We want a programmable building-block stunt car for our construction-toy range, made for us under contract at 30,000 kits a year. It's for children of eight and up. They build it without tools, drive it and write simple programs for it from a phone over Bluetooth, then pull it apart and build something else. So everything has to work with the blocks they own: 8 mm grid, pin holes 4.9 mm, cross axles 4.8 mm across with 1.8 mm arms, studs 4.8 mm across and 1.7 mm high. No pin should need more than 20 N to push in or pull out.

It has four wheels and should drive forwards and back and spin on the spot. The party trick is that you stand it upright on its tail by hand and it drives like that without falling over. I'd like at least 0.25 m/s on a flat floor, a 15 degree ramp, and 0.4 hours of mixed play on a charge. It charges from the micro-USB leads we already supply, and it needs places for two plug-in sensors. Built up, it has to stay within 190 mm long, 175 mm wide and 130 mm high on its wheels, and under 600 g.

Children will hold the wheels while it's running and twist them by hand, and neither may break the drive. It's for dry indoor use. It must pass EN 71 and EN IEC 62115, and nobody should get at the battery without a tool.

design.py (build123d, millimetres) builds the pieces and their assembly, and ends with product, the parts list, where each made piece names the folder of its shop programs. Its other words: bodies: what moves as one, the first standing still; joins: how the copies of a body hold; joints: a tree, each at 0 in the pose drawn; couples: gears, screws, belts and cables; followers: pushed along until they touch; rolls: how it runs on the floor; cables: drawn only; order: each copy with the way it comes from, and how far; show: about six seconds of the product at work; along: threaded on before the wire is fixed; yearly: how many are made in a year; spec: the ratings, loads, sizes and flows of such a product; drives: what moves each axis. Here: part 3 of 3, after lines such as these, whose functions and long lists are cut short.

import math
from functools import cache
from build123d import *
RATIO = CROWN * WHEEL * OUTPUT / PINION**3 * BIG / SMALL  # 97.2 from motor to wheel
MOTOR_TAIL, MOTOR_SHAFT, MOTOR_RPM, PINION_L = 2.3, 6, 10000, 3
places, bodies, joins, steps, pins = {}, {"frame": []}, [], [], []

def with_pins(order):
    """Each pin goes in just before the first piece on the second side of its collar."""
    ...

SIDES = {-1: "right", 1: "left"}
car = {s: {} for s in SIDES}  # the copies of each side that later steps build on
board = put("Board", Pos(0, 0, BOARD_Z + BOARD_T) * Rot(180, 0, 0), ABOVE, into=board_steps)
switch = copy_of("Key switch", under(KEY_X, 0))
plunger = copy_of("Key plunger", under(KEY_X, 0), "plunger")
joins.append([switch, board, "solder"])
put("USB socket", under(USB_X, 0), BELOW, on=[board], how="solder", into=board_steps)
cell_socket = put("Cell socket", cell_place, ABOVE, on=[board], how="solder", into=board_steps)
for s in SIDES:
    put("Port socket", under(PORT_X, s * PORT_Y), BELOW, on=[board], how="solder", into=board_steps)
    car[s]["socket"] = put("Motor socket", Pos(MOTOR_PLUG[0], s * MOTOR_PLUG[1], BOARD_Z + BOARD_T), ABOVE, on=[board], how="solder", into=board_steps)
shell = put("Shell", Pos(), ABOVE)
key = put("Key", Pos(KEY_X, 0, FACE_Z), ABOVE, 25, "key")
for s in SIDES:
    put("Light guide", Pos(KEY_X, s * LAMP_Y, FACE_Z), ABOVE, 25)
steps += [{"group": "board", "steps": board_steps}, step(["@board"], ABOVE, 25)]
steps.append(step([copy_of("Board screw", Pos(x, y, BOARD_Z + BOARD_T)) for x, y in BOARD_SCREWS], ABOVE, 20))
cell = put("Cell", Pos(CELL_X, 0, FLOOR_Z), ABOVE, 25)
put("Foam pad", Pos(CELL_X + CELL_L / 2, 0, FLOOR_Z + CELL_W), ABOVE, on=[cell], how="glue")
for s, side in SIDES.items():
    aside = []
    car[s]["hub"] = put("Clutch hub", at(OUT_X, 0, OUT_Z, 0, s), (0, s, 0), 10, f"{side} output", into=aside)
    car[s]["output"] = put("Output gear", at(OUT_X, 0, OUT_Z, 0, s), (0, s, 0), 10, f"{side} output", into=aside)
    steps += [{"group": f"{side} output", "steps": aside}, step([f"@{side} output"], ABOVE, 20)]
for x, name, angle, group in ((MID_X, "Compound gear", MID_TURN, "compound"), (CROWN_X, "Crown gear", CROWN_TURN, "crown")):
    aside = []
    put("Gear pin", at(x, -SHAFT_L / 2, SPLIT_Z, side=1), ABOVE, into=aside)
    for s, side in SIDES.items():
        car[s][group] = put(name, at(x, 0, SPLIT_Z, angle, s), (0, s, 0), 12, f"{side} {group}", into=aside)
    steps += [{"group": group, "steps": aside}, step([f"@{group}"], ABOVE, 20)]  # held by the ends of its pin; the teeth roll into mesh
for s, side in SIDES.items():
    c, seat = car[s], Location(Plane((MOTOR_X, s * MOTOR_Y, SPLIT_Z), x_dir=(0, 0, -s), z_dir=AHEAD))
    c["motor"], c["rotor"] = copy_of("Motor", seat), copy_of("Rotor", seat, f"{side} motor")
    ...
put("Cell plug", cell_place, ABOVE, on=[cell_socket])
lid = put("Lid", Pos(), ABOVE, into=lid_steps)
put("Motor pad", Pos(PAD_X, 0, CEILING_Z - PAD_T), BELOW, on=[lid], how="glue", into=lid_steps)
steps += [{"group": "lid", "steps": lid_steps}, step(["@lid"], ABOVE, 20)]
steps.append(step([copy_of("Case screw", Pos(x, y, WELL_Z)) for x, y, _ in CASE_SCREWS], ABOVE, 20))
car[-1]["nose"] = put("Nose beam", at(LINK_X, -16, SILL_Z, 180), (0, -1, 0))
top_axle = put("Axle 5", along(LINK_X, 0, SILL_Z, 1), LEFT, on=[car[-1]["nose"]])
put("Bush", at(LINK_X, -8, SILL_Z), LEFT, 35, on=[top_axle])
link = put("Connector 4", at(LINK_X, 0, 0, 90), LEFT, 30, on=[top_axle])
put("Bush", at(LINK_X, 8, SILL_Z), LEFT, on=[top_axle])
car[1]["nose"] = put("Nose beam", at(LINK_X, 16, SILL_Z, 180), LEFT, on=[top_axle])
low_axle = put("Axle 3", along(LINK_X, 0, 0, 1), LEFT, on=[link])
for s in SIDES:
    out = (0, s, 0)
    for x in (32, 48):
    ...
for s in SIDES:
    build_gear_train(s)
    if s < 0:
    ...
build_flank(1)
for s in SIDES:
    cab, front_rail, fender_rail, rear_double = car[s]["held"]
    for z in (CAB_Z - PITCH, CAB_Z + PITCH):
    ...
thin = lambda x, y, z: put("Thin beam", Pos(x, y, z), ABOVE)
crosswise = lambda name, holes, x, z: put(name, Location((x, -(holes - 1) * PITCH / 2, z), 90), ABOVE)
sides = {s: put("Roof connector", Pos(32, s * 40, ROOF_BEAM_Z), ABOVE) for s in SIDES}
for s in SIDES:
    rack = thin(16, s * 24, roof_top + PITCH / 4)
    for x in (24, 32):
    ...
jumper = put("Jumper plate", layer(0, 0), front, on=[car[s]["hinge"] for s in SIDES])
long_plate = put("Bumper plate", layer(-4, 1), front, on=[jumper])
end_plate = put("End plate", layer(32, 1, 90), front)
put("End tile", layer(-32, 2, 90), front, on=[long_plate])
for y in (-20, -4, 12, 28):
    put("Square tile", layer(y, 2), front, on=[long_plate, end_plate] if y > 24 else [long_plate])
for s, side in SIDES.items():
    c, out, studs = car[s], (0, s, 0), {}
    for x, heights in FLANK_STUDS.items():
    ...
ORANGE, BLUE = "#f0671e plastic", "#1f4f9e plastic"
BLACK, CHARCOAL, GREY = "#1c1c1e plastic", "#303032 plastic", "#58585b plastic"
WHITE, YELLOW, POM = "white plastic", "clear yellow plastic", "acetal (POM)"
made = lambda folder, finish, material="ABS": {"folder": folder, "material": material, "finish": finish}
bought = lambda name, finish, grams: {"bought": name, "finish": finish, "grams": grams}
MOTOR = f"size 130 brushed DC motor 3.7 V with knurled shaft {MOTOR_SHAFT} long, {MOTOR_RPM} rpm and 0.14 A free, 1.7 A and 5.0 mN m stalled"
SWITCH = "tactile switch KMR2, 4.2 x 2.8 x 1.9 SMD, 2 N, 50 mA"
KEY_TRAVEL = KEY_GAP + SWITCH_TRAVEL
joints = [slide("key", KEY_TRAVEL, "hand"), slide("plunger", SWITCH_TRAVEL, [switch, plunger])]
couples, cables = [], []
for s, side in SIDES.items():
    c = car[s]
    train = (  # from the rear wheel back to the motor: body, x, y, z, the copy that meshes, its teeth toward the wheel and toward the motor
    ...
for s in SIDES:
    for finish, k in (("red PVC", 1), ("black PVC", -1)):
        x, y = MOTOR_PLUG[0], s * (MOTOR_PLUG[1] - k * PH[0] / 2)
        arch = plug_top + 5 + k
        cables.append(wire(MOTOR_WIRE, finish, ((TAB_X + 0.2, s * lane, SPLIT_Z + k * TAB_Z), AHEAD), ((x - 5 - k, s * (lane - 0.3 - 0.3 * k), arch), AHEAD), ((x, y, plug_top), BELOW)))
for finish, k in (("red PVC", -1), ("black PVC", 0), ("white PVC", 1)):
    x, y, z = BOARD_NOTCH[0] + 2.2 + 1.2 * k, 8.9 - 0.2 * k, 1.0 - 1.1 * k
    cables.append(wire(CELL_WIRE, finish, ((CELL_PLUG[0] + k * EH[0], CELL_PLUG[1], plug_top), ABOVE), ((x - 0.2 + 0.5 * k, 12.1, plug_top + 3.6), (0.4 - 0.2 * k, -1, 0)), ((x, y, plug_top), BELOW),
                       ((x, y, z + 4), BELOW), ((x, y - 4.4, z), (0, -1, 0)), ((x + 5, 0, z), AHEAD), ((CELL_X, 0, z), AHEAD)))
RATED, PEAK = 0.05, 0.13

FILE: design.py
product = {
    "name": "Programmable building-block stunt car",
    "yearly": 30000,
    "pieces": {
        "Shell": made("shell", WHITE),
        "Lid": made("lid", WHITE),
        "Key": made("key", WHITE),
        "Light guide": made("light_guide", "clear grey plastic", "PC"),
        "Board": made("board", "green", "FR4"),
        "Pinion": made("pinion", WHITE, POM),
        "Crown gear": made("crown_gear", WHITE, "PA6"),
        "Compound gear": made("compound_gear", WHITE, POM),
        "Output gear": made("output_gear", WHITE, "PA6"),
        "Clutch hub": made("clutch_hub", ORANGE, POM),
        "Big gear": made("big_gear", BLACK, POM),
        "Small gear": made("small_gear", BLACK, "PA6"),
        "Axle 3": made("axle_3", BLACK, POM),
        "Axle 4": made("axle_4", BLACK, POM),
        "Axle 5": made("axle_5", BLACK, POM),
        "Axle 8": made("axle_8", "steel", "steel"),  # the wheels' axles: acetal would stay twisted when a wheel is wrenched
        "Axle 9": made("axle_9", "steel", "steel"),
        "Axle pin": made("axle_pin", GREY, POM),
        "Bush": made("bush", GREY),
        "Half bush": made("half_bush", BLACK, POM),
        "Collar": made("collar", BLACK, "PA6"),
        "Pin": made("pin", BLACK, POM),
        "Blue pin": made("pin", BLUE, POM),
        "Long pin": made("long_pin", BLACK, POM),
        "Blue long pin": made("long_pin", BLUE, POM),
        "Short pin": made("short_pin", BLACK, POM),
        "Stud pin": made("stud_pin", GREY, POM),
        "Front wheel": made("front_wheel", CHARCOAL),
        "Rim": made("rim", ORANGE),
        "Tyre": made("tyre", "black rubber", "TPE"),
        "Dish": made("dish", ORANGE),
        "Disc": made("disc", GREY),
        "Side beam": made("beam_15", GREY),
        "Beam 15": made("beam_15", ORANGE),
        "Bent beam": made("bent_beam", BLACK),
        "Beam 13": made("beam_13", ORANGE),
        "Beam 9": made("beam_9", ORANGE),
        "Eye beam": made("eye_beam", ORANGE),
        "Eye link": made("eye_link", BLACK),
        "Beam 5": made("beam_5", ORANGE),
        "Front strut": made("beam_5", BLACK),
        "Beam 3": made("beam_3", BLACK),
        "Flank tie": made("beam_3", ORANGE),
        "Tow link": made("tow_link", GREY),
        "Barrel": made("barrel", CHARCOAL),
        "Nose barrel": made("barrel", GREY),
        "Double beam": made("double_beam", BLACK),
        "Flank beam": made("double_beam", ORANGE),
        "H beam": made("h_beam", GREY),
        "Cab frame": made("cab_frame", CHARCOAL),
        "Post 8": made("post_8", ORANGE),
        "Nose beam": made("post_6", BLACK),
        "Link 4": made("link_4", ORANGE),
        "Link 3": made("link_3", BLACK),
        "Thin link": made("thin_link", BLACK),
        "Connector 4": made("connector_4", ORANGE),
        "Connector 2": made("connector_2", GREY),
        "Tail link": made("link_2", CHARCOAL),
        "Bumper beam": made("bumper_beam", ORANGE),
        "Tail block": made("tail_block", GREY),
        "Tail spacer": made("tail_spacer", GREY),
        "Hinge plate": made("hinge_plate", GREY),
        "Jumper plate": made("jumper", BLACK),
        "Bumper plate": made("bumper_plate", GREY),
        "End plate": made("plate_2", GREY),
        "Headlamp": made("tile_2", YELLOW),
        "Square tile": made("square_tile", GREY),
        "End tile": made("tile_2", GREY),
        "Short tile": made("tile_2", ORANGE),
        "Tile": made("tile_3", ORANGE),
        "Deck panel": made("deck_panel", ORANGE),
        "Bonnet": made("bonnet", ORANGE),
        "Windscreen": made("windscreen", BLACK),
        "Wing": made("wing", ORANGE),
        "Roof beam 13": made("beam_13", CHARCOAL),
        "Roof beam 9": made("beam_9", CHARCOAL),
        "Roof connector": made("connector_2", CHARCOAL),
        "Thin beam": made("thin_beam", CHARCOAL),
        "Roof lamp": made("roof_lamp", YELLOW, "PC"),
        "Left mudguard": made("left_mudguard", BLACK),
        "Right mudguard": made("right_mudguard", BLACK),
        "Fin": made("fin", CHARCOAL),
        "Motor": bought(MOTOR, "zinc steel", 12),
        "Rotor": bought(MOTOR, "steel", 5),
        "Gear pin": {"bought": "ISO2338 2x20"},
        "Case screw": {"bought": "TAPPING 2x16"},
        "Board screw": {"bought": "TAPPING 2x6"},
        "Cell": bought("lithium-polymer pack 6 x 25 x 30, 3.7 V 350 mAh 10 C, with protection board and 10 k thermistor", "aluminium", 9),
        "Foam pad": {**bought("self-adhesive EVA foam pad 28 x 5 x 6", "black foam", 0.1), "material": "foam"},
        "Motor pad": {**bought("self-adhesive EVA foam pad 26 x 4.5 x 1.1", "black foam", 0.02), "material": "foam"},
        "Key switch": bought(SWITCH, "steel", 0.05),
        "Key plunger": bought(SWITCH, "black plastic", 0.01),
        "USB socket": bought("micro-USB B socket, upright, 6.5 high, 5 V 1.8 A", "steel", 0.4),
        "Port socket": bought("spring-pin connector, 4 ways at 2 mm, 8.6 high, 1 A", WHITE, 0.4),
        "Motor socket": bought("JST B2B-PH-K socket, 2 A", WHITE, 0.15),
        "Motor plug": bought("JST PHR-2 plug, 2 A", WHITE, 0.1),
        "Cell socket": bought("JST B3B-EH-A socket, 3 A", WHITE, 0.25),
        "Cell plug": bought("JST EHR-3 plug, 3 A", WHITE, 0.2),
    },
    "bodies": bodies,
    "joins": joins,
    "joints": joints,
    "couples": couples,
    "followers": [{"joint": "plunger", "between": [plunger, key], "toward": -1}],
    "drives": [{"joint": f"{side} wheels", "by": [car[s]["motor"], car[s]["rotor"]], "rated": RATED, "peak": PEAK, "speed": round(MOTOR_RPM / RATIO * 6)} for s, side in SIDES.items()],
    "rolls": {"along": [0, -1, 0], "wheels": [[f"{side} wheels", car[s]["tyre"]] for s, side in SIDES.items()]},
    "cables": cables,
    "order": with_pins(steps),
    "show": [
        {"move": {"key": KEY_TRAVEL}, "seconds": 0.3},
        {"move": {"key": 0}, "seconds": 0.2},
        {"move": {"roll": 250}, "seconds": 2},
        {"move": {"roll": 0}, "seconds": 2},
        {"move": {"left wheels": 360, "right wheels": -360}, "seconds": 1.5},
    ],
    "spec": {"grams": 475, "volts": 3.7, "watts": 3, "run_hours": 0.4},
}
